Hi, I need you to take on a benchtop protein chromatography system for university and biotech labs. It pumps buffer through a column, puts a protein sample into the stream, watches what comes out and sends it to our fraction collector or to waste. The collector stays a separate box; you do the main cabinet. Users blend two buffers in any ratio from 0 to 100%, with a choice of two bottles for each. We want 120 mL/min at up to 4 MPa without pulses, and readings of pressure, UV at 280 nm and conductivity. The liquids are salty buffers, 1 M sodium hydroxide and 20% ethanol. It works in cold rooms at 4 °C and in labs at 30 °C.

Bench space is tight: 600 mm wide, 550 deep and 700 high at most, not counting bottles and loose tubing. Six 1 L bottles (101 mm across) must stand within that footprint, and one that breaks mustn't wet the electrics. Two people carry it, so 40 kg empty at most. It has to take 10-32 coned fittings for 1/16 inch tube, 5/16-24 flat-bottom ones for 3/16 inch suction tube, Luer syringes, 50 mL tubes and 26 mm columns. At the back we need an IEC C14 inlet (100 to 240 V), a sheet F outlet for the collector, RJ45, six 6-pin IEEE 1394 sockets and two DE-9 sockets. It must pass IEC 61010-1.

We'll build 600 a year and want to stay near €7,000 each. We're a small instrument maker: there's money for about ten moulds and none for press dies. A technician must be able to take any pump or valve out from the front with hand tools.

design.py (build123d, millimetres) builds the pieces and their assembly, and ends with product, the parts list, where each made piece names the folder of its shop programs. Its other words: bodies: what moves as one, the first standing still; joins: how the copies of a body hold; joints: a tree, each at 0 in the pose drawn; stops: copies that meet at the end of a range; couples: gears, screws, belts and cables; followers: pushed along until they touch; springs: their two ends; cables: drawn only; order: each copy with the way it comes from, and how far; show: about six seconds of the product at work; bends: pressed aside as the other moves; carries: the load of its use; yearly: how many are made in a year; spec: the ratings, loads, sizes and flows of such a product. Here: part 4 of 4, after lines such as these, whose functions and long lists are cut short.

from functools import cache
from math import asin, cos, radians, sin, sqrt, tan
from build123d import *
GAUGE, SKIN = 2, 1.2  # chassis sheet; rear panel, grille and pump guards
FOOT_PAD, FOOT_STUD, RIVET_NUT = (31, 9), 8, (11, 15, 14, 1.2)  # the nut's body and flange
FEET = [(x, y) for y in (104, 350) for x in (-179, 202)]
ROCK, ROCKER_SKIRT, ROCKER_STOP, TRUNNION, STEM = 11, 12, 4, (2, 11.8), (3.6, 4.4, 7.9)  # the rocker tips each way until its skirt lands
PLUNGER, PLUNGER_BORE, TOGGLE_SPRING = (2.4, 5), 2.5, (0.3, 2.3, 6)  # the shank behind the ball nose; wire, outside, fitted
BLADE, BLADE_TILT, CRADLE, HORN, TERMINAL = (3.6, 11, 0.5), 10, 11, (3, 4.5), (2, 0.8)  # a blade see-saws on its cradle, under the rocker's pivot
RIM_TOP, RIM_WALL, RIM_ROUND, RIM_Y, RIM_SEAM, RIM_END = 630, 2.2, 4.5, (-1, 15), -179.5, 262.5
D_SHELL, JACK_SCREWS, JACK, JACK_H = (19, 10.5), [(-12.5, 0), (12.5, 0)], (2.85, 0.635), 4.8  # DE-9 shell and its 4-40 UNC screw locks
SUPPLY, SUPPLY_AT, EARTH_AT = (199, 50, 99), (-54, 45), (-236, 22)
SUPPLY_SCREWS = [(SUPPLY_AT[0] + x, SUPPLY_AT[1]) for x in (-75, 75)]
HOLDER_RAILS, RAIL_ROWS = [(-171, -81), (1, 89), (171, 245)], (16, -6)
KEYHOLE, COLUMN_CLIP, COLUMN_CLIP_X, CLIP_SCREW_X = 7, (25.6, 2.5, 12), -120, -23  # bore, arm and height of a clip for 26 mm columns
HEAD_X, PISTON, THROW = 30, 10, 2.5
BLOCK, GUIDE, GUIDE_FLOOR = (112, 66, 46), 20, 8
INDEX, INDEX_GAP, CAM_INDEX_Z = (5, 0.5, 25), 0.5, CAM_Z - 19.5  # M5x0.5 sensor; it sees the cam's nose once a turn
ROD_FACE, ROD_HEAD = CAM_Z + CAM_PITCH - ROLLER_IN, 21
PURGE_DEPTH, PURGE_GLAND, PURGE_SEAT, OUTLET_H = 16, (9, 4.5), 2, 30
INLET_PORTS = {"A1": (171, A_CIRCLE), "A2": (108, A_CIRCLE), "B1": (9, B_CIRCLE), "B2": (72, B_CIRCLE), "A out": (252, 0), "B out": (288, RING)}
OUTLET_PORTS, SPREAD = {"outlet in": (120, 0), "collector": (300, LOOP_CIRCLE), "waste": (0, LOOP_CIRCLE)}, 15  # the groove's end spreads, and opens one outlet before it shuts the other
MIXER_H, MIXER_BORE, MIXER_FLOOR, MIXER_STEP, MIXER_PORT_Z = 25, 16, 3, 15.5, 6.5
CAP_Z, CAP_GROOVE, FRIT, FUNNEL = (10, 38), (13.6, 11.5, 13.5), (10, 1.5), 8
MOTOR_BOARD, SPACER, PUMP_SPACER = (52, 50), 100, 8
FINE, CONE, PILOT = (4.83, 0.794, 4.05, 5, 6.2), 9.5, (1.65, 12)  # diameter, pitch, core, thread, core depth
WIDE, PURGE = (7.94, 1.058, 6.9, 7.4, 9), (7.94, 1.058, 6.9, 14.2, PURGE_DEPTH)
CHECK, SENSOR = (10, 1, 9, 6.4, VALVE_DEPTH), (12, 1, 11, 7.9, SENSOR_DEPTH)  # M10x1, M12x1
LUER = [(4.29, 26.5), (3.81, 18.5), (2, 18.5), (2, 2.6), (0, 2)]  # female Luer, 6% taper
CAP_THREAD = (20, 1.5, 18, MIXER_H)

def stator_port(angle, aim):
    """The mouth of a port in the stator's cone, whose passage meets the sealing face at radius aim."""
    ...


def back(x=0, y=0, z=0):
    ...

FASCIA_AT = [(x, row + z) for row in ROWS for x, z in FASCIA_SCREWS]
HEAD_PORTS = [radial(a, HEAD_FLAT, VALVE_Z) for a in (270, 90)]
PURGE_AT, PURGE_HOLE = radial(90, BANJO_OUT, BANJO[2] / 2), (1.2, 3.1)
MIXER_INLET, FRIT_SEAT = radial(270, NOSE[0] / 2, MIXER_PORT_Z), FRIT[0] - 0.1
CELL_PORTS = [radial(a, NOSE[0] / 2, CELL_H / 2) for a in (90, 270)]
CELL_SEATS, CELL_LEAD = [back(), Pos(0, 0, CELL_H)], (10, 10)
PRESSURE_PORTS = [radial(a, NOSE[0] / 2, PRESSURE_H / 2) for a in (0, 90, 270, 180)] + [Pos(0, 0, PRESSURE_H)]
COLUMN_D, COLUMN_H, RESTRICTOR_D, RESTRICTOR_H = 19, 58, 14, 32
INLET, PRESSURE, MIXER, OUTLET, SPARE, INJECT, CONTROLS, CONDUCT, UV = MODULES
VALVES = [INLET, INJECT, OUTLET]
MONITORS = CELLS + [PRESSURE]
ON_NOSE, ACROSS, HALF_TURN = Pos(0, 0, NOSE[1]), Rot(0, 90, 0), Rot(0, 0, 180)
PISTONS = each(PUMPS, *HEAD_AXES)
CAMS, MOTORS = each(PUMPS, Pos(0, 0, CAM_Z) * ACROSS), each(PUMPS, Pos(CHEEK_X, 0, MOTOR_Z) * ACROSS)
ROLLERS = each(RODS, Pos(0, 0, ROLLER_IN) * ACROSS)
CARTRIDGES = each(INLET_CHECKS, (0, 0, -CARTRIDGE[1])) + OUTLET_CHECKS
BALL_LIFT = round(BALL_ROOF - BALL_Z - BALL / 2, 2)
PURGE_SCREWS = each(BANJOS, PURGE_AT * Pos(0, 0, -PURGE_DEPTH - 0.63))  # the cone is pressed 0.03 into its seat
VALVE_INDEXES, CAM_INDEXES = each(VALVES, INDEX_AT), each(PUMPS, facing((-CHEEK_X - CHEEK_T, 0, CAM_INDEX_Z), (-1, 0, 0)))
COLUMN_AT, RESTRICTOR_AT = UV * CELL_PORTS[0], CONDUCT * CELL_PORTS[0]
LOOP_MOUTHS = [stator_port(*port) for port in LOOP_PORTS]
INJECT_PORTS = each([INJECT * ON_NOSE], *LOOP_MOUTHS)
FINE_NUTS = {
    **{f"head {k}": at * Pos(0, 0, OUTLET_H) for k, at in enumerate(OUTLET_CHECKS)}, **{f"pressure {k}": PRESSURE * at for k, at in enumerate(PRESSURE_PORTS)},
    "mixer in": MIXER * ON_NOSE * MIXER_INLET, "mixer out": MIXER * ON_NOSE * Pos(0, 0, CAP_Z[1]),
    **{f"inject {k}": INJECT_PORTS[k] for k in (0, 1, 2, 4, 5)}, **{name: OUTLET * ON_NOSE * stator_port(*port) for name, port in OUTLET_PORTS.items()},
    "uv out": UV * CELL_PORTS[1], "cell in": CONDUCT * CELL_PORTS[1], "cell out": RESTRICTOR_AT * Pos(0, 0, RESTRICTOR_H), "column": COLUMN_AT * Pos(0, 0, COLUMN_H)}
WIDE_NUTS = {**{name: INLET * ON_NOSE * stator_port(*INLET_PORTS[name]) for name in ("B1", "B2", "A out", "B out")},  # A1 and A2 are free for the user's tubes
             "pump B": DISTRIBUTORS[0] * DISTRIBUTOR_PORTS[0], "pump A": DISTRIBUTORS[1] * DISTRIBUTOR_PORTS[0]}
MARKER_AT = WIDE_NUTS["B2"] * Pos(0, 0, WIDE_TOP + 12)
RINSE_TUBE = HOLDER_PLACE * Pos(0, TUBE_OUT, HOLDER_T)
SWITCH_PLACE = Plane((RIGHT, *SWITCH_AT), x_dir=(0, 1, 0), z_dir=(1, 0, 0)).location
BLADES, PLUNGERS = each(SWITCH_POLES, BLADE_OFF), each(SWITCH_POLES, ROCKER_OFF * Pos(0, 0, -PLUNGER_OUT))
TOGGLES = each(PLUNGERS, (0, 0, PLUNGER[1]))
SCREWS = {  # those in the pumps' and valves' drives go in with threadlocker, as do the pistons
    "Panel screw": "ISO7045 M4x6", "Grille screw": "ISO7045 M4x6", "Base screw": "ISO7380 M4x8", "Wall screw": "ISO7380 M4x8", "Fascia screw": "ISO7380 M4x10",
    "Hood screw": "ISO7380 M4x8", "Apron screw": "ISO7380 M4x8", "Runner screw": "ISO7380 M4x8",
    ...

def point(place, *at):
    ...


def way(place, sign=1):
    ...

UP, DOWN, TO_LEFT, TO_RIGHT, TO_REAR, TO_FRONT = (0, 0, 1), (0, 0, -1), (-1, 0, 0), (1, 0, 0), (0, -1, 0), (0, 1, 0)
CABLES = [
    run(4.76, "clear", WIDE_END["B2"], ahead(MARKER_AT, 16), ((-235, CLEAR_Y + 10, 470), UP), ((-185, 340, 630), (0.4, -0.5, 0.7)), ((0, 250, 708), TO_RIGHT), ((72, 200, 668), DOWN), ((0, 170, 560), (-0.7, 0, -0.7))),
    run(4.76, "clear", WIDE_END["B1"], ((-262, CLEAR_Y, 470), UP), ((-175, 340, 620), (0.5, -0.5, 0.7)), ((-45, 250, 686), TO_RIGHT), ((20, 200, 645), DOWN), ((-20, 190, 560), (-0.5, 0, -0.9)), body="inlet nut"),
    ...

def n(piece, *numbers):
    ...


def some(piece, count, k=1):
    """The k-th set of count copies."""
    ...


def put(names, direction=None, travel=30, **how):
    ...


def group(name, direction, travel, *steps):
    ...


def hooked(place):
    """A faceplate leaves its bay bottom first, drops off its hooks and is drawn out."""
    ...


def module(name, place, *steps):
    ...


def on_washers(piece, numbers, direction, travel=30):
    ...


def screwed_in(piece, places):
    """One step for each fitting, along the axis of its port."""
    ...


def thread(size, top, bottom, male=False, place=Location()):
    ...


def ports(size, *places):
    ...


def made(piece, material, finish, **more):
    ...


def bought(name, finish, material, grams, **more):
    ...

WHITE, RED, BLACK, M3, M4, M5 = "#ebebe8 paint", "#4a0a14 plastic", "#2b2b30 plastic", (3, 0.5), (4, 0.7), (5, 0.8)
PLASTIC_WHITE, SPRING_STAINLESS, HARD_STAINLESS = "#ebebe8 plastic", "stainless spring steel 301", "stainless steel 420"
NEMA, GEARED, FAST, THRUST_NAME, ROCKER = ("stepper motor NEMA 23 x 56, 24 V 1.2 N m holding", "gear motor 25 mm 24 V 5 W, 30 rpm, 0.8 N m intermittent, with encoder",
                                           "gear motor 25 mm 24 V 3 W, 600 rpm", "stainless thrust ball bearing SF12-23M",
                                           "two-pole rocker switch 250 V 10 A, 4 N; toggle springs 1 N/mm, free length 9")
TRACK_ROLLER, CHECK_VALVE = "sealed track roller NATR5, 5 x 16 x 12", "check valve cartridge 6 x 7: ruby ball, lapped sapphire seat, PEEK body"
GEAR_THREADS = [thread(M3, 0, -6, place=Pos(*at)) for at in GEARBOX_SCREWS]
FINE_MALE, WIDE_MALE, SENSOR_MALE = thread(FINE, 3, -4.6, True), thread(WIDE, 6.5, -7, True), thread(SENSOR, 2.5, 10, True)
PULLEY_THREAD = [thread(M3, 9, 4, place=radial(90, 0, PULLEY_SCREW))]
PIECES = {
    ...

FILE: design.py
    **{k: v for piece in ("Side cover", "Tray", "Tray bearer", "Drain spout") for k, v in made(piece, "ABS", PLASTIC_WHITE).items()},
    **made("Module plate", "ABS V0", PLASTIC_WHITE), **made("Blank plate", "ABS V0", PLASTIC_WHITE),
    **made("Rear rim", "ABS", RED), **made("Side rim", "ABS", RED), **made("Controller", "FR4", "green"), **made("Motor board", "FR4", "green"),
    **made("Guide block", "aluminium 6061-T6", "aluminium"), **made("Cheek", "aluminium 6061-T6", "aluminium"), **made("Valve housing", "aluminium 6061-T6", WHITE),
    **made("Camshaft", "alloy steel 42CrMo4", "steel"), **made("Guide sleeve", "phosphor bronze", "bronze"), **made("Column clip", "acetal (POM)", BLACK),
    **{k: v for piece in ("Right cam", "Left cam", "Push rod") for k, v in made(piece, "case-hardening steel 16MnCr5", "steel").items()},
    **made("Driver", "stainless steel 303", "stainless steel"), **made("Return spring", "spring steel", "steel"),
    **made("Diaphragm", "rubber EPDM", "black rubber"), **made("Piston seal", "HDPE", "white plastic"), **made("Distributor", "PP", "white plastic"),
    **made("Rinse housing", "acetal (POM)", BLACK), **made("Magnet disc", "aluminium 6061-T6", "aluminium"),
    **made("Pump head", "titanium grade 5", "stainless steel", threads=ports(CHECK, *HEAD_PORTS)),
    **made("Electrode", "titanium grade 2", "stainless steel", threads=[SENSOR_MALE]),
    **made("Inlet check valve", "PEEK", BLACK, threads=[thread(CHECK, -2.5, -7.5, True)]),
    **made("Outlet check valve", "PEEK", BLACK, threads=[thread(CHECK, 2.5, 9, True), *ports(FINE, Pos(0, 0, OUTLET_H))]),
    **made("Purge body", "PEEK", BLACK, threads=[thread(PURGE, -PURGE_GLAND[1], -PURGE[3], place=PURGE_AT)]),
    **made("Purge screw", "PEEK", BLACK, threads=[thread(PURGE, 4.2, 12.1, True)]),
    **made("Inlet rotor", "PEEK", BLACK), **made("Loop rotor", "PEEK", BLACK), **made("Outlet rotor", "PEEK", BLACK),
    **made("Inlet stator", "PEEK", "#3c3c44 plastic", threads=ports(WIDE, *[stator_port(*port) for port in INLET_PORTS.values()])),
    **made("Loop stator", "PEEK", "#3c3c44 plastic", threads=ports(FINE, *LOOP_MOUTHS)),
    **made("Outlet stator", "PEEK", "#3c3c44 plastic", threads=ports(FINE, *[stator_port(*port) for port in OUTLET_PORTS.values()])),
    **made("Mixer chamber", "PEEK", BLACK, threads=[thread(CAP_THREAD, *CAP_THREAD[2:]), *ports(FINE, MIXER_INLET)]),
    **made("Mixer cap", "PEEK", BLACK, threads=[thread(CAP_THREAD, *CAP_THREAD[2:], True), *ports(FINE, Pos(0, 0, CAP_Z[1]))]),
    **made("Flow cell", "PEEK", BLACK, threads=ports(SENSOR, *CELL_SEATS) + ports(FINE, *CELL_PORTS)),
    **made("Pressure block", "PEEK", BLACK, threads=ports(SENSOR, back()) + ports(FINE, *PRESSURE_PORTS)),
    **{piece: {"bought": name, "finish": "stainless steel"} for piece, name in SCREWS.items()},
    **{piece: {"bought": name} for piece, name in {
        "Standoff": "STANDOFF M3x14", "Pillar": "STANDOFF M4x28", "Pump stud": "STUD M4x12", "Earth stud": "STUD M4x16", "Earth nut": "ISO4032 M4", "Magnet": "MAGNET 6x6", "Dowel": "ISO2338 3x10", "Roller pin": "ISO2338 5x24", "Clip nut": "DIN466 M3",
        "Main bearing inner": "BEARING 608", "Main bearing outer": "BEARING 608", "Motor washer": "ISO7089 M4", "Motor nut": "ISO10511 M4", "Fan nut": "ISO10511 M4", "Index nut": "ISO4035 M5x0.5"}.items()},
    **{piece: {"bought": name, "material": "rubber EPDM"} for piece, name in {
        "Rotor O-ring": "ORING 20.5x1.5", "Cap O-ring": "ORING 13.5x1.5", "Sensor O-ring": "ORING 5x1.5", "Rinse O-ring": "ORING 18x1.5", "Banjo O-ring": "ORING 7.5x1.5",
        "Purge O-ring": "ORING 6.5x1.5", "Spigot O-ring": "ORING 5.5x1.5"}.items()},
    "Foot pad": bought("levelling foot M8 x 30, pad 31", "black rubber", "PA6", 8),
    "Foot stud": bought("levelling foot M8 x 30, pad 31", "zinc steel", "steel", 16, threads=[thread((FOOT_STUD, 1.25), 11, 42, True)]),
    "Rivet nut": bought("rivet nut M8, flat head", "zinc steel", "steel", 6, threads=[thread((FOOT_STUD, 1.25), 4.5, RIVET_NUT[1])]),
    "Hose clip": bought("push-in wire saddle 20 x 10", PLASTIC_WHITE, "PA6", 1), "Wire saddle": bought("push-in wire saddle 10 x 10", PLASTIC_WHITE, "PA6", 1),
    "Tray seal": bought("self-adhesive EPDM foam angle strip 8 x 7 x 4", "#d9d9d9 rubber", "foam", 15),
    "Rinse tube": bought("conical tube 50 mL", "clear", "PP", 14, prop=True), "Column": bought("prepacked column 5 mL, 10-32 ends", "clear", "PP", 15, threads=[FINE_MALE, *ports(FINE, Pos(0, 0, COLUMN_H))]),
    "Bus socket": bought("IEEE 1394 6-pin socket, vertical", "stainless steel", "steel", 3), "D socket": bought("DE-9 socket, vertical", "stainless steel", "steel", 7, threads=[thread(JACK, GAUGE, 8, place=Pos(*at)) for at in JACK_SCREWS]),
    "Jack screw": bought("D-sub jack screw 4-40 UNC x 7", "stainless steel", "brass", 1, threads=[thread(JACK, 0, -7, True), thread(JACK, JACK_H, 1)]),
    "Network socket": bought("RJ45 jack with magnetics, vertical", "stainless steel", "steel", 5),
    "Bus terminator": bought("IEEE 1394 6-pin loop-back plug", "#cfcac2 plastic", "PVC", 8), "D terminator": bought("DE-9 terminator plug with thumb screws", "black plastic", "PVC", 20),
    "Mains inlet": bought("IEC C14 inlet 250 V 10 A with fuse T10A, snap-in", "black plastic", "PA6", 18), "Mains outlet": bought("IEC sheet F outlet 250 V, snap-in", "black plastic", "PA6", 14),
    "Mains switch": bought(ROCKER, "black plastic", "PA6", 4), "Rocker": bought(ROCKER, "black plastic", "PA6", 1),
    "Switch plunger": bought(ROCKER, "white plastic", "PA6", 0.03), "Toggle spring": bought(ROCKER, "steel", "spring steel", 0.04),
    **dict.fromkeys(("Contact blade", "Fixed contact", "Cradle contact"), bought(ROCKER, "brass", "brass", 0.1)),
    "Switch boot": bought("insulating boot for a 13 x 19 rocker switch", "black rubber", "rubber CR", 3), "Lead grommet": bought("push-in cable grommet 3 in 4", "black rubber", "rubber EPDM", 0.1),
    "Keypad": bought("self-adhesive membrane keypad 5 V, 2 keys and 3 LEDs, with tail", "#55585c plastic", "PET", 5),
    "Clip screw": bought("cup square bolt M3 x 16", "stainless steel", "stainless steel 304", 1.3, threads=[thread(M3, -2.5, -16, True)]),
    "Fascia spacer": bought("spacer 4.3 x 9 x 2.5", "aluminium", "aluminium", 0.3), "Thumb screw": bought("knurled thumb screw DIN 464 M4x20", "stainless steel", "stainless steel 303", 9, threads=[thread(M4, 0, -20, True)]),
    "Roller inner": bought(TRACK_ROLLER, "steel", "bearing steel 100Cr6", 3), "Roller outer": bought(TRACK_ROLLER, "steel", "bearing steel 100Cr6", 11),
    "Power supply": bought("enclosed power supply 100-240 V to 24 V 200 W", "#55585c paint", "aluminium", 800, threads=[thread(M4, 0, 6, place=Pos(x - SUPPLY_AT[0], 0)) for x, _ in SUPPLY_SCREWS]),
    **dict.fromkeys(("Earth washer", "Toothed washer"), bought("toothed lock washer DIN 6798 A4.3", "zinc steel", "spring steel", 0.15)),
    "Earth lug": bought("ring terminal M4", "zinc steel", "copper", 0.4),
    "Fan": bought("fan 70 x 25, 24 V 2 W", "black plastic", "PBT-GF30", 70),
    "Pump motor": bought(NEMA, "black paint", "steel", 680), "Pump motor shaft": bought(NEMA, "steel", "steel", 15),
    "Valve motor": bought(GEARED, "zinc steel", "steel", 100, threads=GEAR_THREADS), "Valve motor shaft": bought(GEARED, "stainless steel", HARD_STAINLESS, 2),
    "Mixer motor": bought(FAST, "zinc steel", "steel", 90, threads=GEAR_THREADS), "Mixer motor shaft": bought(FAST, "stainless steel", HARD_STAINLESS, 2),
    "Cam pulley": bought("timing pulley HTD 3M, 40 teeth, bore 8", "aluminium", "aluminium", 35, threads=PULLEY_THREAD),
    "Motor pulley": bought("timing pulley HTD 3M, 20 teeth, bore 8", "aluminium", "aluminium", 10, threads=PULLEY_THREAD),
    "Belt": bought("timing belt HTD 240-3M-9", "black rubber", "rubber CR", 6),
    "Piston": bought("zirconia plunger 10 x 32 in a stainless ferrule with 8 mm flats and M5 stud", "white plastic", "zirconia", 17, threads=[thread(M5, 0, -8, True)]),
    "Check cartridge": bought(CHECK_VALVE, "#d9c49a plastic", "PEEK", 0.2), "Check ball": bought(CHECK_VALVE, "#b0102a plastic", "ruby", 0.07),
    "Seal spring": bought("U-section seal spring 13 for a groove 1.5, strip 0.15", "stainless steel", "titanium grade 5", 0.1, flexible=True),
    **{f"Rinse {side} valve": bought(f"{side} check valve M5 with seal, barb for 3 bore", "white plastic", "PP", 0.6, threads=[thread(M5, 0, -4.5, True)]) for side in ("inlet", "outlet")},
    "Flow restrictor": bought("back-pressure valve 0.2 MPa, 10-32 ends", BLACK, "PEEK", 5, threads=[FINE_MALE, *ports(FINE, Pos(0, 0, RESTRICTOR_H))]),
    "Index sensor": bought("inductive sensor M5x0.5 x 25, 24 V NPN, range 1.5", "stainless steel", "stainless steel 303", 4, threads=[thread(INDEX, 0, INDEX[2], True)]),
    "Inlet valve spring": bought("8 disc springs DIN 2093 C18 in series, 200 N", "stainless steel", SPRING_STAINLESS, 5),
    "Loop valve spring": bought("6 disc springs DIN 2093 C22.5 in series, 400 N", "stainless steel", SPRING_STAINLESS, 8),
    "Port plug": bought("plug 5/16-24", BLACK, "PEEK", 2, threads=[WIDE_MALE]), "Wide fitting": bought("flangeless nut 5/16-24 with ferrule, for 3/16 inch tube", BLACK, "PEEK", 2, threads=[WIDE_MALE]),
    "Fine fitting": bought("finger-tight fitting 10-32, for 1/16 inch tube", BLACK, "PEEK", 1, threads=[FINE_MALE]), "Syringe port": bought("adapter 10-32 to female Luer", BLACK, "PEEK", 2, threads=[FINE_MALE]),
    "Tube marker": bought("marker sleeve 5 x 13", "#f0e060 plastic", "PVC", 0.3),
    **{piece: bought(f"hex spacer M3 x {length}, male-female", "brass", "brass", length / 5, threads=[thread(M3, 0, -stud, True), thread(M3, length, length - 5.5)]) for piece, length, stud in (("Long spacer", SPACER, 8), ("Short spacer", PUMP_SPACER, 6))},
    "Thrust bearing": bought(THRUST_NAME, "stainless steel", HARD_STAINLESS, 8), "Thrust race": bought(THRUST_NAME, "stainless steel", HARD_STAINLESS, 4),
    "Stir bar": bought("magnetic stir bar 15 x 6, PTFE coated", "white plastic", "PTFE", 1), "Filter frit": bought("filter frit 10 x 1.5, 10 um, porous", "white plastic", "PP", 0.1),
    "UV lamp": bought("UV LED 280 nm 5 V 0.5 W with reference diode, sealed M12x1 barrel with silica window", "black paint", "PEEK", 20, threads=[SENSOR_MALE]),
    "UV detector": bought("UV photodiode with amplifier 5 V, sealed M12x1 barrel with silica window", "black paint", "PEEK", 20, threads=[SENSOR_MALE]),
    "Detector plug": bought("snap-in M8 plug, 5 pins, on its lead; two pins carry the lamp's current", "black plastic", "brass", 4),
    "Thermistor": bought("NTC thermistor 10k in a probe 2 x 24", "stainless steel", "stainless steel 304", 0.4),
    "Pressure transducer": bought("pressure transducer 10 MPa 5 V, titanium, M12x1", "stainless steel", "titanium grade 5", 30, threads=[SENSOR_MALE])}

BODIES, JOINTS, STOPS, JOINS, COUPLES, FOLLOWERS, SPRINGS, BENDS = {"frame": ["Base-1"]}, [], [], [], [], [], [], []


def joint(name, kind, place, moving, on="frame", **more):
    BODIES[name] = moving
    JOINTS.append({"name": name, "type": kind, "on": on, "moves": name, "at": point(place), "axis": way(place), **more})


def join(how, *pairs):
    JOINS.extend([a, b, how] for firsts, seconds in pairs for a, b in zip(firsts, seconds * len(firsts) if len(seconds) == 1 else seconds))


for k, pump in ((1, "B"), (2, "A")):
    joint(f"motor {pump}", "hinge", MOTORS[k - 1], [*n("Pump motor shaft", k), *n("Motor pulley", k), *n("Pulley screw", k + 2)])
    joint(f"cam {pump}", "hinge", CAMS[k - 1], [*[f"{piece}-{k}" for piece in ("Camshaft", "Right cam", "Left cam", "Cam pulley", "Pulley screw")], *some("Cam screw", 2, k), *some("Main bearing inner", 2, k)])
    COUPLES.append({"follows": f"cam {pump}", "drive": f"motor {pump}", "between": [f"Cam pulley-{k}", f"Motor pulley-{k}"], "belt": f"Belt-{k}"})
    for h in (2 * k - 1, 2 * k):
        joint(f"piston {h}", "slide", PISTONS[h - 1], [f"{piece}-{h}" for piece in ("Push rod", "Piston", "Roller pin", "Roller inner")], range=[-THROW, THROW])
        joint(f"roller {h}", "hinge", ROLLERS[h - 1], n("Roller outer", h), on=f"piston {h}")
        FOLLOWERS.append({"joint": f"piston {h}", "between": [f"Roller outer-{h}", f"{'Right' if h % 2 else 'Left'} cam-{k}"], "toward": -1})
        SPRINGS.append({"copy": f"Return spring-{h}", "from": ["frame", point(PISTONS[h - 1], 0, 0, -GUIDE_FLOOR)], "to": [f"piston {h}", point(PISTONS[h - 1], 0, 0, ROD_FACE + ROD_HEAD)]})
        BENDS.extend([[f"Diaphragm-{h}", f"Push rod-{h}"], [f"Diaphragm-{h}", f"Piston-{h}"]])
        for name, c in ((f"inlet ball {h}", h), (f"outlet ball {h}", h + 4)):
            joint(name, "slide", CARTRIDGES[c - 1], n("Check ball", c), range=[0, BALL_LIFT], holds_by="load")
            STOPS.extend({"joint": name, "at": at, "between": [f"Check ball-{c}", f"Check cartridge-{c}"]} for at in (0, BALL_LIFT))
        joint(f"purge {h}", "screw", PURGE_SCREWS[h - 1], [f"Purge screw-{h}", f"Purge O-ring-{h}"], range=[0, 2520], pitch=PURGE[1], comes_out=True)
ROTORS, STATORS = ([f"{kind} {piece}-1" for kind in ("Inlet", "Loop", "Outlet")] for piece in ("rotor", "stator"))
STACKS = ["Inlet valve spring-1", *some("Loop valve spring", 2)]
for k, name in enumerate(("inlet valve", "injection valve", "outlet valve"), 1):
    joint(name, "hinge", VALVES[k - 1], [ROTORS[k - 1], STACKS[k - 1], *[f"{piece}-{k}" for piece in ("Valve motor shaft", "Driver", "Driver screw", "Thrust race", "Rotor O-ring")]], holds_by=[ROTORS[k - 1], STATORS[k - 1]])
joint("mixer", "hinge", MIXER, ["Mixer motor shaft-1", "Driver-4", "Driver screw-4", "Magnet disc-1", *some("Magnet", 2)])
joint("stir bar", "hinge", MIXER * ON_NOSE * Pos(0, 0, MIXER_FLOOR), ["Stir bar-1"], holds_by="load")  # lies free; the magnets hold and turn it through the floor
joint("mixer cap", "screw", MIXER * ON_NOSE, ["Mixer cap-1", "Cap O-ring-1", "Filter frit-1", *n("Fine fitting", list(FINE_NUTS).index("mixer out") + 1)], range=[0, 1800], pitch=CAP_THREAD[1], comes_out=True)
joint("column", "screw", COLUMN_AT, ["Column-1", f"Fine fitting-{len(FINE_NUTS)}"], range=[0, 2160], pitch=FINE[1], comes_out=True)
joint("inlet nut", "screw", WIDE_NUTS["B1"], ["Wide fitting-1"], range=[0, 2520], pitch=WIDE[1], comes_out=True)  # every fitting, plug and check valve unscrews like this one
for k, at in enumerate(FEET, 1):
    joint(f"foot {k}", "screw", Pos(*at), [f"Foot pad-{k}", f"Foot stud-{k}"], range=[0, 3600], pitch=1.25)  # up to the stud's shoulder; it also turns 4 further out
joint("rinse tube", "slide", RINSE_TUBE, ["Rinse tube-1"], range=[0, 105], loose=True)
joint("switch", "hinge", SWITCH_PLACE * ACROSS, ["Rocker-1"], range=[-2 * ROCK, 0], holds_by=["Switch plunger-1", "Contact blade-1"])
STOPS.extend({"joint": "switch", "at": at, "between": ["Rocker-1", "Mains switch-1"]} for at in (0, -2 * ROCK))
for k, seat in enumerate(TOGGLES, 1):  # the plungers' noses are greased
    joint(f"blade {k}", "hinge", BLADES[k - 1] * ACROSS, n("Contact blade", k), range=[0, 2 * BLADE_TILT])
    joint(f"plunger {k}", "slide", PLUNGERS[k - 1], n("Switch plunger", k), on="switch", range=[0, 0.6])
    STOPS.extend({"joint": f"blade {k}", "at": at, "between": [f"Contact blade-{k}", rest]} for at, rest in ((0, "Mains switch-1"), (2 * BLADE_TILT, f"Fixed contact-{k}")))
    FOLLOWERS.extend([{"joint": f"blade {k}", "between": [f"Contact blade-{k}", "Rocker-1"], "pushed": True},
                      {"joint": f"plunger {k}", "between": [f"Switch plunger-{k}", f"Contact blade-{k}"], "toward": -1}])
    SPRINGS.append({"copy": f"Toggle spring-{k}", "from": ["switch", point(seat, 0, 0, TOGGLE_SPRING[2])], "to": [f"plunger {k}", point(seat)]})

join("press", (some("Bus terminator", 6), some("Bus socket", 6)), (["D terminator-1"], ["D socket-1"]))  # plugs, held by contact springs and thumb screws
join("press", (some("Standoff", 6) + ["Earth stud-1"], ["Shelf-1"]), (some("Pump stud", 4), ["Wet panel-1"]), (some("Pillar", 2), some("Pump plate", 2)),
     (some("Main bearing inner", 4), n("Camshaft", 1, 1, 2, 2)), (some("Guide sleeve", 4), n("Guide block", 1, 1, 2, 2)), (some("Roller pin", 4), some("Push rod", 4)),
     (some("Dowel", 10), n("Guide block", 1, 1, 2, 2) + n("Valve housing", 1, 1, 2, 2, 3, 3)), (["Filter frit-1"], ["Mixer cap-1"]),
     (some("Lead grommet", 2), some("Flow cell", 2)), (["Switch boot-1", "Detector plug-1"], ["Mains switch-1", "UV detector-1"]))
join("solder", (some("Bus socket", 6) + some("D socket", 2) + ["Network socket-1"], ["Controller-1"]))
join("crimp", (some("Rivet nut", 4), ["Base-1"]))
join("snap", (some("Hose clip", 2), ["Rear panel-1"]), (["Mains inlet-1", "Mains outlet-1", *some("Wire saddle", 2)], ["Shelf-1"]), (["Mains switch-1"], ["Right wall-1"]))
join("glue", (["Drain spout-1", "Tray seal-1", *some("Tray bearer", 3)], ["Tray-1"]), (["Keypad-1", "Thermistor-1"], ["Module plate-8", "Electrode-1"]),
     (["Magnet disc-1"], ["Driver-4"]), (some("Magnet", 2), ["Magnet disc-1"]))  # the magnets show opposite poles
join("rests", (some("Tray bearer", 3), ["Deck-1"]))  # the tray's seal centres it between the walls


def head_steps(h):
    inlet, outlet = ([f"Check cartridge-{c}", f"Check ball-{c}"] for c in (h, h + 4))
    return [put(n("Diaphragm", h), TO_FRONT), put(n("Piston", h), TO_FRONT), put(n("Rinse housing", h), TO_FRONT, 50), put(n("Rinse O-ring", h), TO_FRONT),
            put(n("Rinse inlet valve", h), DOWN, 8), put(n("Rinse outlet valve", h), UP, 8),
            *group(f"head {h}", TO_FRONT, 40, put(n("Pump head", h)), *group(f"seal {h}", TO_REAR, 15, put(n("Piston seal", h)), put(n("Seal spring", h), TO_FRONT, 10)),
                   *group(f"inlet check {h}", DOWN, 15, put(n("Inlet check valve", h)), put(inlet, UP, 10), put(n("Spigot O-ring", h), DOWN, 10)),
                   put(outlet, UP), put(n("Purge body", h), UP),
                   *group(f"outlet check {h}", UP, 30, put(n("Outlet check valve", h)), put(n("Banjo O-ring", 2 * h), DOWN), put(n("Banjo O-ring", 2 * h - 1), DOWN)),
                   *group(f"purge {h}", TO_FRONT, 20, put(n("Purge screw", h)), put(n("Purge O-ring", h), TO_REAR, 20))),
            put(some("Head screw", 2, h), TO_FRONT, 60)]


def rod_steps(h):
    return [put(n("Guide sleeve", h), TO_FRONT, 50), put(n("Return spring", h), TO_REAR, 50),
            *group(f"rod {h}", TO_REAR, 60, put(n("Push rod", h)), put([f"Roller inner-{h}", f"Roller outer-{h}"], TO_REAR), put(n("Roller pin", h), TO_LEFT))]


def pump_steps(k, name):
    a, b = 2 * k - 1, 2 * k  # the driven side is on the cabinet's left
    shaft = [step for h, lobe, side in ((a, "Right cam", TO_LEFT), (b, "Left cam", TO_RIGHT)) for step in (
        put(n(lobe, k), side, 60), put(n("Cam screw", h), UP if h == a else DOWN), put([f"Main bearing inner-{h}", f"Main bearing outer-{h}"], side, 35))]
    drive = group(f"drive {name}", TO_REAR, 30, put(n("Camshaft", k)), *shaft, put(n("Cheek", a), TO_LEFT, 40),
                  put([f"Pump motor-{k}", f"Pump motor shaft-{k}"], TO_RIGHT, 40), put(some("Motor washer", 4, k), TO_LEFT), put(some("Motor screw", 4, k), TO_LEFT),
                  put(some("Motor nut", 4, k), TO_RIGHT), put(n("Cheek", b), TO_RIGHT, 20), put(n("Index sensor", k + 3), TO_RIGHT), put(n("Index nut", k + 3), TO_RIGHT),
                  put([f"Cam pulley-{k}", f"Motor pulley-{k}"], TO_LEFT), put(n("Pulley screw", k, k + 2), UP), put(n("Belt", k), in_place="wound"))  # looped on with the motor slid in
    return group(f"pump {name}", TO_FRONT, 280, put(n("Guide block", k)), put(some("Dowel", 2, k), TO_REAR), *rod_steps(a), *rod_steps(b), *drive,
                 *group(f"plate {name}", TO_FRONT, 30, put(n("Pump plate", k)), put(n("Pillar", k), TO_REAR, 35)), put(some("Cage screw", 4, k), TO_FRONT, 70), *head_steps(a), *head_steps(b),
                 put(n("Distributor", k), DOWN, 15), put(n("Thumb screw", k), TO_FRONT), put(n("Port plug", k), TO_RIGHT, 15),
                 put(some("Short spacer", 2, k), TO_RIGHT, 10), put(n("Motor board", k + 4), TO_RIGHT, 10), put(some("Board screw", 2, k + 4), TO_RIGHT, 10),
                 *group(f"guard {name}", TO_REAR, 40, put(n("Pump guard", k)), put(n("Fan", k), TO_FRONT), put(some("Fan screw", 2, k), TO_REAR, 40), put(some("Fan nut", 2, k), TO_FRONT)),
                 put(some("Guard screw", 2, k), TO_REAR))


def drive_steps(k, motor, *wet):
    return [put(n("Valve housing", k)), put(n("Module plate", k), TO_REAR, 40), put(some("Long spacer", 2, k), TO_REAR, 15),
            *group(f"motor {k}", TO_REAR, 130, put(motor), put(n("Driver", k), TO_FRONT), put(n("Driver screw", k), UP)), put(some("Gearbox screw", 2, k), TO_FRONT, 50),
            put(n("Motor board", k), TO_REAR), put(some("Board screw", 2, k), TO_REAR), *wet, put(some("Stator screw", 4, k), TO_FRONT)]


def valve_steps(k, name):
    return module(name, VALVES[k - 1], *drive_steps(k, [f"Valve motor-{k}", f"Valve motor shaft-{k}"], put([f"Thrust bearing-{k}", f"Thrust race-{k}"], TO_FRONT, 45),
                                                   put([STACKS[k - 1]], TO_FRONT, 40), *group(f"rotor {k}", TO_FRONT, 30, put([ROTORS[k - 1]]), put(n("Rotor O-ring", k), TO_REAR, 10)),
                                                   put(some("Dowel", 2, k + 2), TO_FRONT), put([STATORS[k - 1]], TO_FRONT)),
                 put(n("Index sensor", k), way(VALVE_INDEXES[k - 1]), 15), put(n("Index nut", k), way(VALVE_INDEXES[k - 1]), 15))


def monitor_steps(k, name, body, sensors, *more):
    seats = [step for j, (sensor, side) in enumerate(zip(sensors, (TO_REAR, TO_FRONT))) for step in (put(n("Sensor O-ring", 2 * k - 1 + j), side), put([sensor], side))]
    return module(name, MONITORS[k - 1], put([body]), put(n("Module plate", k + 4), TO_REAR), put(some("Monitor screw", 2, k), TO_REAR), *seats, *more)


ORDER = [
    put(["Base-1"]), put(some("Rivet nut", 4), DOWN, 20), *[put([f"Foot pad-{k}", f"Foot stud-{k}"], DOWN, 25) for k in range(1, 5)],
    put(["Left wall-1"], UP), *on_washers("Base screw", (1, 2), DOWN, 10), put(["Side rim-1"], UP), put(some("Rim screw", 2), DOWN, 15), put(["Grille-1"], TO_REAR, 100),
    *group("shelf", TO_RIGHT, 30, put(["Shelf-1"]), put(some("Standoff", 6) + ["Earth stud-1"], DOWN),
           *[put([f"Earth {copy}"], UP) for copy in ("washer-1", "lug-1", "washer-2", "nut-1", "lug-2", "washer-3", "nut-2")], put(["Mains inlet-1", "Mains outlet-1"], DOWN, 40),
           put(some("Wire saddle", 2), UP), put(["Power supply-1"], UP), put(some("Supply screw", 2), DOWN),
           *group("controller", UP, 30, put(["Controller-1"]), put(some("Bus socket", 6) + some("D socket", 2) + ["Network socket-1"], DOWN)), put(some("Controller screw", 6), UP), put(some("Jack screw", 4), DOWN)),
    put(["Mains cover-1"], UP, 120), *on_washers("Hood screw", (1, 2), TO_LEFT), put(some("Pump runner", 2), UP), put(some("Runner screw", 4), DOWN, 10),
    *on_washers("Grille screw", range(1, 5), TO_REAR, 100), put(["Deck-1"], TO_RIGHT), *group("front", TO_FRONT, 30, put(["Wet panel-1"]), put(some("Pump stud", 4), TO_REAR)),
    put(some("Wall screw", 7), TO_LEFT), put(some("Apron screw", 3), TO_FRONT),
    put(["Side cover-1"], TO_LEFT), put(some("Cover screw", 4), TO_RIGHT, 540),
    put(["Right wall-1"], TO_RIGHT, 40), *on_washers("Wall screw", range(8, 15), TO_RIGHT), *on_washers("Base screw", (3, 4), DOWN, 10),
    put(["Mains switch-1", "Rocker-1", *[copy for piece in ("Switch plunger", "Toggle spring", "Contact blade", "Fixed contact", "Cradle contact") for copy in some(piece, 2)]], TO_RIGHT), put(["Switch boot-1"], TO_LEFT),
    put(some("Fascia spacer", len(FASCIA_AT)), TO_FRONT), put(some("Fascia", 3), TO_FRONT), put(some("Fascia screw", len(FASCIA_AT)), TO_FRONT),
    put(some("Clip screw", 2), path=[(HOLDER_RAILS[0][0] + 1 - COLUMN_CLIP_X - CLIP_SCREW_X, 0, 0), (0, 20, 0)]), put(some("Column clip", 2), TO_FRONT), put(some("Clip nut", 2), TO_FRONT),
    put(["Tube holder-1"], TO_FRONT), put(some("Holder screw", 2), TO_FRONT),
    *pump_steps(1, "B"), *pump_steps(2, "A"), *on_washers("Pump screw", range(1, 5), TO_FRONT),
    *valve_steps(1, "inlet"), *valve_steps(2, "injection"), *valve_steps(3, "outlet"),
    *module("mixer", MIXER, *drive_steps(4, ["Mixer motor-1", "Mixer motor shaft-1"], put(["Magnet disc-1"], TO_FRONT), put(some("Magnet", 2), TO_FRONT), put(["Mixer chamber-1"], TO_FRONT)),
           put(["Stir bar-1"], TO_FRONT), *group("cap", TO_FRONT, 25, put(["Mixer cap-1"]), put(["Filter frit-1"], TO_REAR), put(["Cap O-ring-1"], TO_REAR))),
    *monitor_steps(1, "UV", "Flow cell-1", ["UV lamp-1", "UV detector-1"], put(["Lead grommet-1", "Detector plug-1"], TO_FRONT)),
    *monitor_steps(2, "conductivity", "Flow cell-2", some("Electrode", 2), put(["Lead grommet-2"], TO_FRONT), put(["Thermistor-1"], TO_REAR)),
    *monitor_steps(3, "pressure", "Pressure block-1", ["Pressure transducer-1"]),
    put(["Blank plate-1"], **hooked(SPARE)), *module("controls", CONTROLS, put(["Module plate-8"]), put(["Keypad-1"], TO_FRONT)), put(some("Module screw", 9), TO_FRONT),
    *group("tray", TO_REAR, 380, put(["Tray-1"]), put(["Tray seal-1"], DOWN, 45), put(some("Tray bearer", 3), DOWN), put(["Drain spout-1"], TO_REAR)),
    *group("back", TO_REAR, 30, put(["Rear panel-1"]), put(["Rear rim-1"], UP, 50), put(n("Rim screw", 3, 4, 5), DOWN, 15), put(some("Hose clip", 2), TO_REAR)),
    *on_washers("Panel screw", range(1, 5), TO_REAR),
    put(some("Bus terminator", 6) + ["D terminator-1"], DOWN, 15), put(["Column-1"], UP, 15), put(["Flow restrictor-1"], UP, 15),
    *screwed_in("Fine fitting", FINE_NUTS), *screwed_in("Wide fitting", WIDE_NUTS), put(["Syringe port-1"], way(INJECT_PORTS[3]), 14), put(["Tube marker-1"], way(MARKER_AT)), put(["Rinse tube-1"], UP, 105)]


def flow(bar, bore, mouth, exit, open=None, shut=None):
    return {"of": "water", "bar": bar, "bore": bore, "in": mouth, "out": exit, **({"open": open, "shut": shut} if open else {})}


def act(name, joint_name, grip, at, by, curve):
    return {"act": name, "joint": joint_name, "from": curve[0][0], "to": curve[-1][0], "grip": grip, "at": at, "hold": "Base-1", "by": by, "curve": curve, "source": "worked"}


BAR, PISTON_FORCE = 50, 400
fine, wide = (lambda name: point(FINE_NUTS[name], 0, 0, -10.5)), (lambda name: point(WIDE_NUTS[name], 0, 0, -WIDE[4] - 1))
SPEC = {
    "size": [535, None, RIM_TOP], "grams": 34500, "volts": 230, "watts": 200, "bar": BAR, "range_c": [4, 35], "meets": ["water", "ethanol", "sodium hydroxide"],
    "mates": [["Purge screw-1", "luer female"], ["Loop stator-1", "10-32 port"], ["Outlet check valve-1", "10-32 port"], ["Flow cell-1", "10-32 port"], ["Tube holder-1", "tube 50 hole"]],
    "wetted": [f"{piece}-1" for piece in ("Inlet stator", "Inlet rotor", "Distributor", "Inlet check valve", "Check cartridge", "Check ball", "Pump head", "Piston", "Piston seal", "Seal spring", "Outlet check valve",
                                          "Spigot O-ring", "Purge body", "Banjo O-ring", "Purge screw", "Purge O-ring", "Pressure block", "Pressure transducer", "Mixer chamber", "Mixer cap", "Cap O-ring", "Filter frit",
                                          "Stir bar", "Loop stator", "Loop rotor", "Outlet stator", "Outlet rotor", "Flow cell", "Sensor O-ring", "Electrode", "Flow restrictor")],
    "work": [{"drive": "motor B", "by": "motor", "out": "piston 1", "travel": THROW, "newtons": PISTON_FORCE, "rated": 800}],
    "loads": [{"in": copy, "bar": BAR} for copy in ("Pump head-1", "Purge body-1", "Mixer chamber-1", "Flow cell-1")],

    "flows": [flow(0.5, 1, wide("B2"), wide("B out"), {"inlet valve": 0}, {"inlet valve": 171}),
              flow(BAR, 0.8, wide("pump B"), fine("head 0"), {"inlet ball 1": 0.7, "outlet ball 1": 0.7}, {"inlet ball 1": 0, "outlet ball 1": 0}),
              flow(1, 0.8, fine("head 0"), point(PURGE_SCREWS[0], 0, 0, 17), {"purge 1": 360}, {"purge 1": 0}),
              flow(BAR, 0.8, fine("pressure 0"), fine("pressure 4")), flow(BAR, 0.8, fine("mixer in"), point(MIXER * ON_NOSE, 0, 0, MIXER_FLOOR + 6)),
              flow(BAR, 0.7, fine("inject 0"), fine("inject 1"), {"injection valve": 0}, {"injection valve": 60}), flow(20, 0.8, fine("cell in"), fine("cell out")),
              flow(20, 0.7, fine("outlet in"), fine("collector"), {"outlet valve": 0}, {"outlet valve": 60}), flow(20, 0.7, fine("outlet in"), fine("waste"), {"outlet valve": 60}, {"outlet valve": 0})],
    "acts": [act("key press", "switch", "Rocker-1", point(SWITCH_PLACE, 0, 6, 5.5), [*some("Toggle spring", 2), *[[f"Switch plunger-{k}", f"Contact blade-{k}"] for k in (1, 2)]],
                 [[0, 4], [-9, 2.8], [-13, -0.6], [-21, -1.6], [-22, 3]]),
             act("fitting nut", "inlet nut", "Wide fitting-1", point(WIDE_NUTS["B1"], 0, 0, 11), [["Wide fitting-1", "Inlet stator-1"]], [[2520, 10], [90, 15], [0, 300]]),
             act("tube from hole", "rinse tube", "Rinse tube-1", point(RINSE_TUBE, 0, 0, 7), ["its weight"], [[0, 0.2], [105, 0.2]]),
             {"act": "luer slip", "mate": "luer male", "grip": "Purge screw-1", "at": point(PURGE_SCREWS[0], 0, 0, LUER[0][1]), "by": ["taper"], "curve": [[0, 0], [5, 2], [5.6, 25]], "source": "worked"},
             act("screw the purge valve shut", "purge 1", "Purge screw-1", point(PURGE_SCREWS[0], 0, 0, 22), [["Purge O-ring-1", "Purge body-1"], ["Purge screw-1", "Purge body-1"]], [[270, 25], [20, 30], [0, 150]]),
             act("screw the mixer cap on", "mixer cap", "Mixer cap-1", point(MIXER * ON_NOSE, 0, 0, CAP_Z[1] - 5), [["Cap O-ring-1", "Mixer chamber-1"], ["Mixer cap-1", "Mixer chamber-1"]], [[1800, 10], [1100, 20], [700, 700], [20, 700], [0, 1100]]),
             act("fitting nut on the column", "column", "Column-1", point(COLUMN_AT, 0, 0, 25), [["Column-1", "Flow cell-1"]], [[2160, 5], [90, 10], [0, 200]])]}

product = {
    "name": "Protein chromatography system", "yearly": 600, "pieces": PIECES, "bodies": BODIES, "joins": JOINS, "joints": JOINTS, "stops": STOPS, "couples": COUPLES,
    "followers": FOLLOWERS, "springs": SPRINGS, "bends": BENDS, "cables": CABLES, "order": ORDER, "spec": SPEC,
    "carries": [{"on": ["Tray-1"], "newtons": 100}],
    "show": [{"move": {"inlet valve": 171, "injection valve": 60}, "seconds": 1}, {"move": {"motor A": 2160, "motor B": 1440, "mixer": 1440, "stir bar": 1440}, "seconds": 3.5, "steady": True},
             {"move": {"outlet valve": 60, "purge 1": 360}, "seconds": 1.5}]}
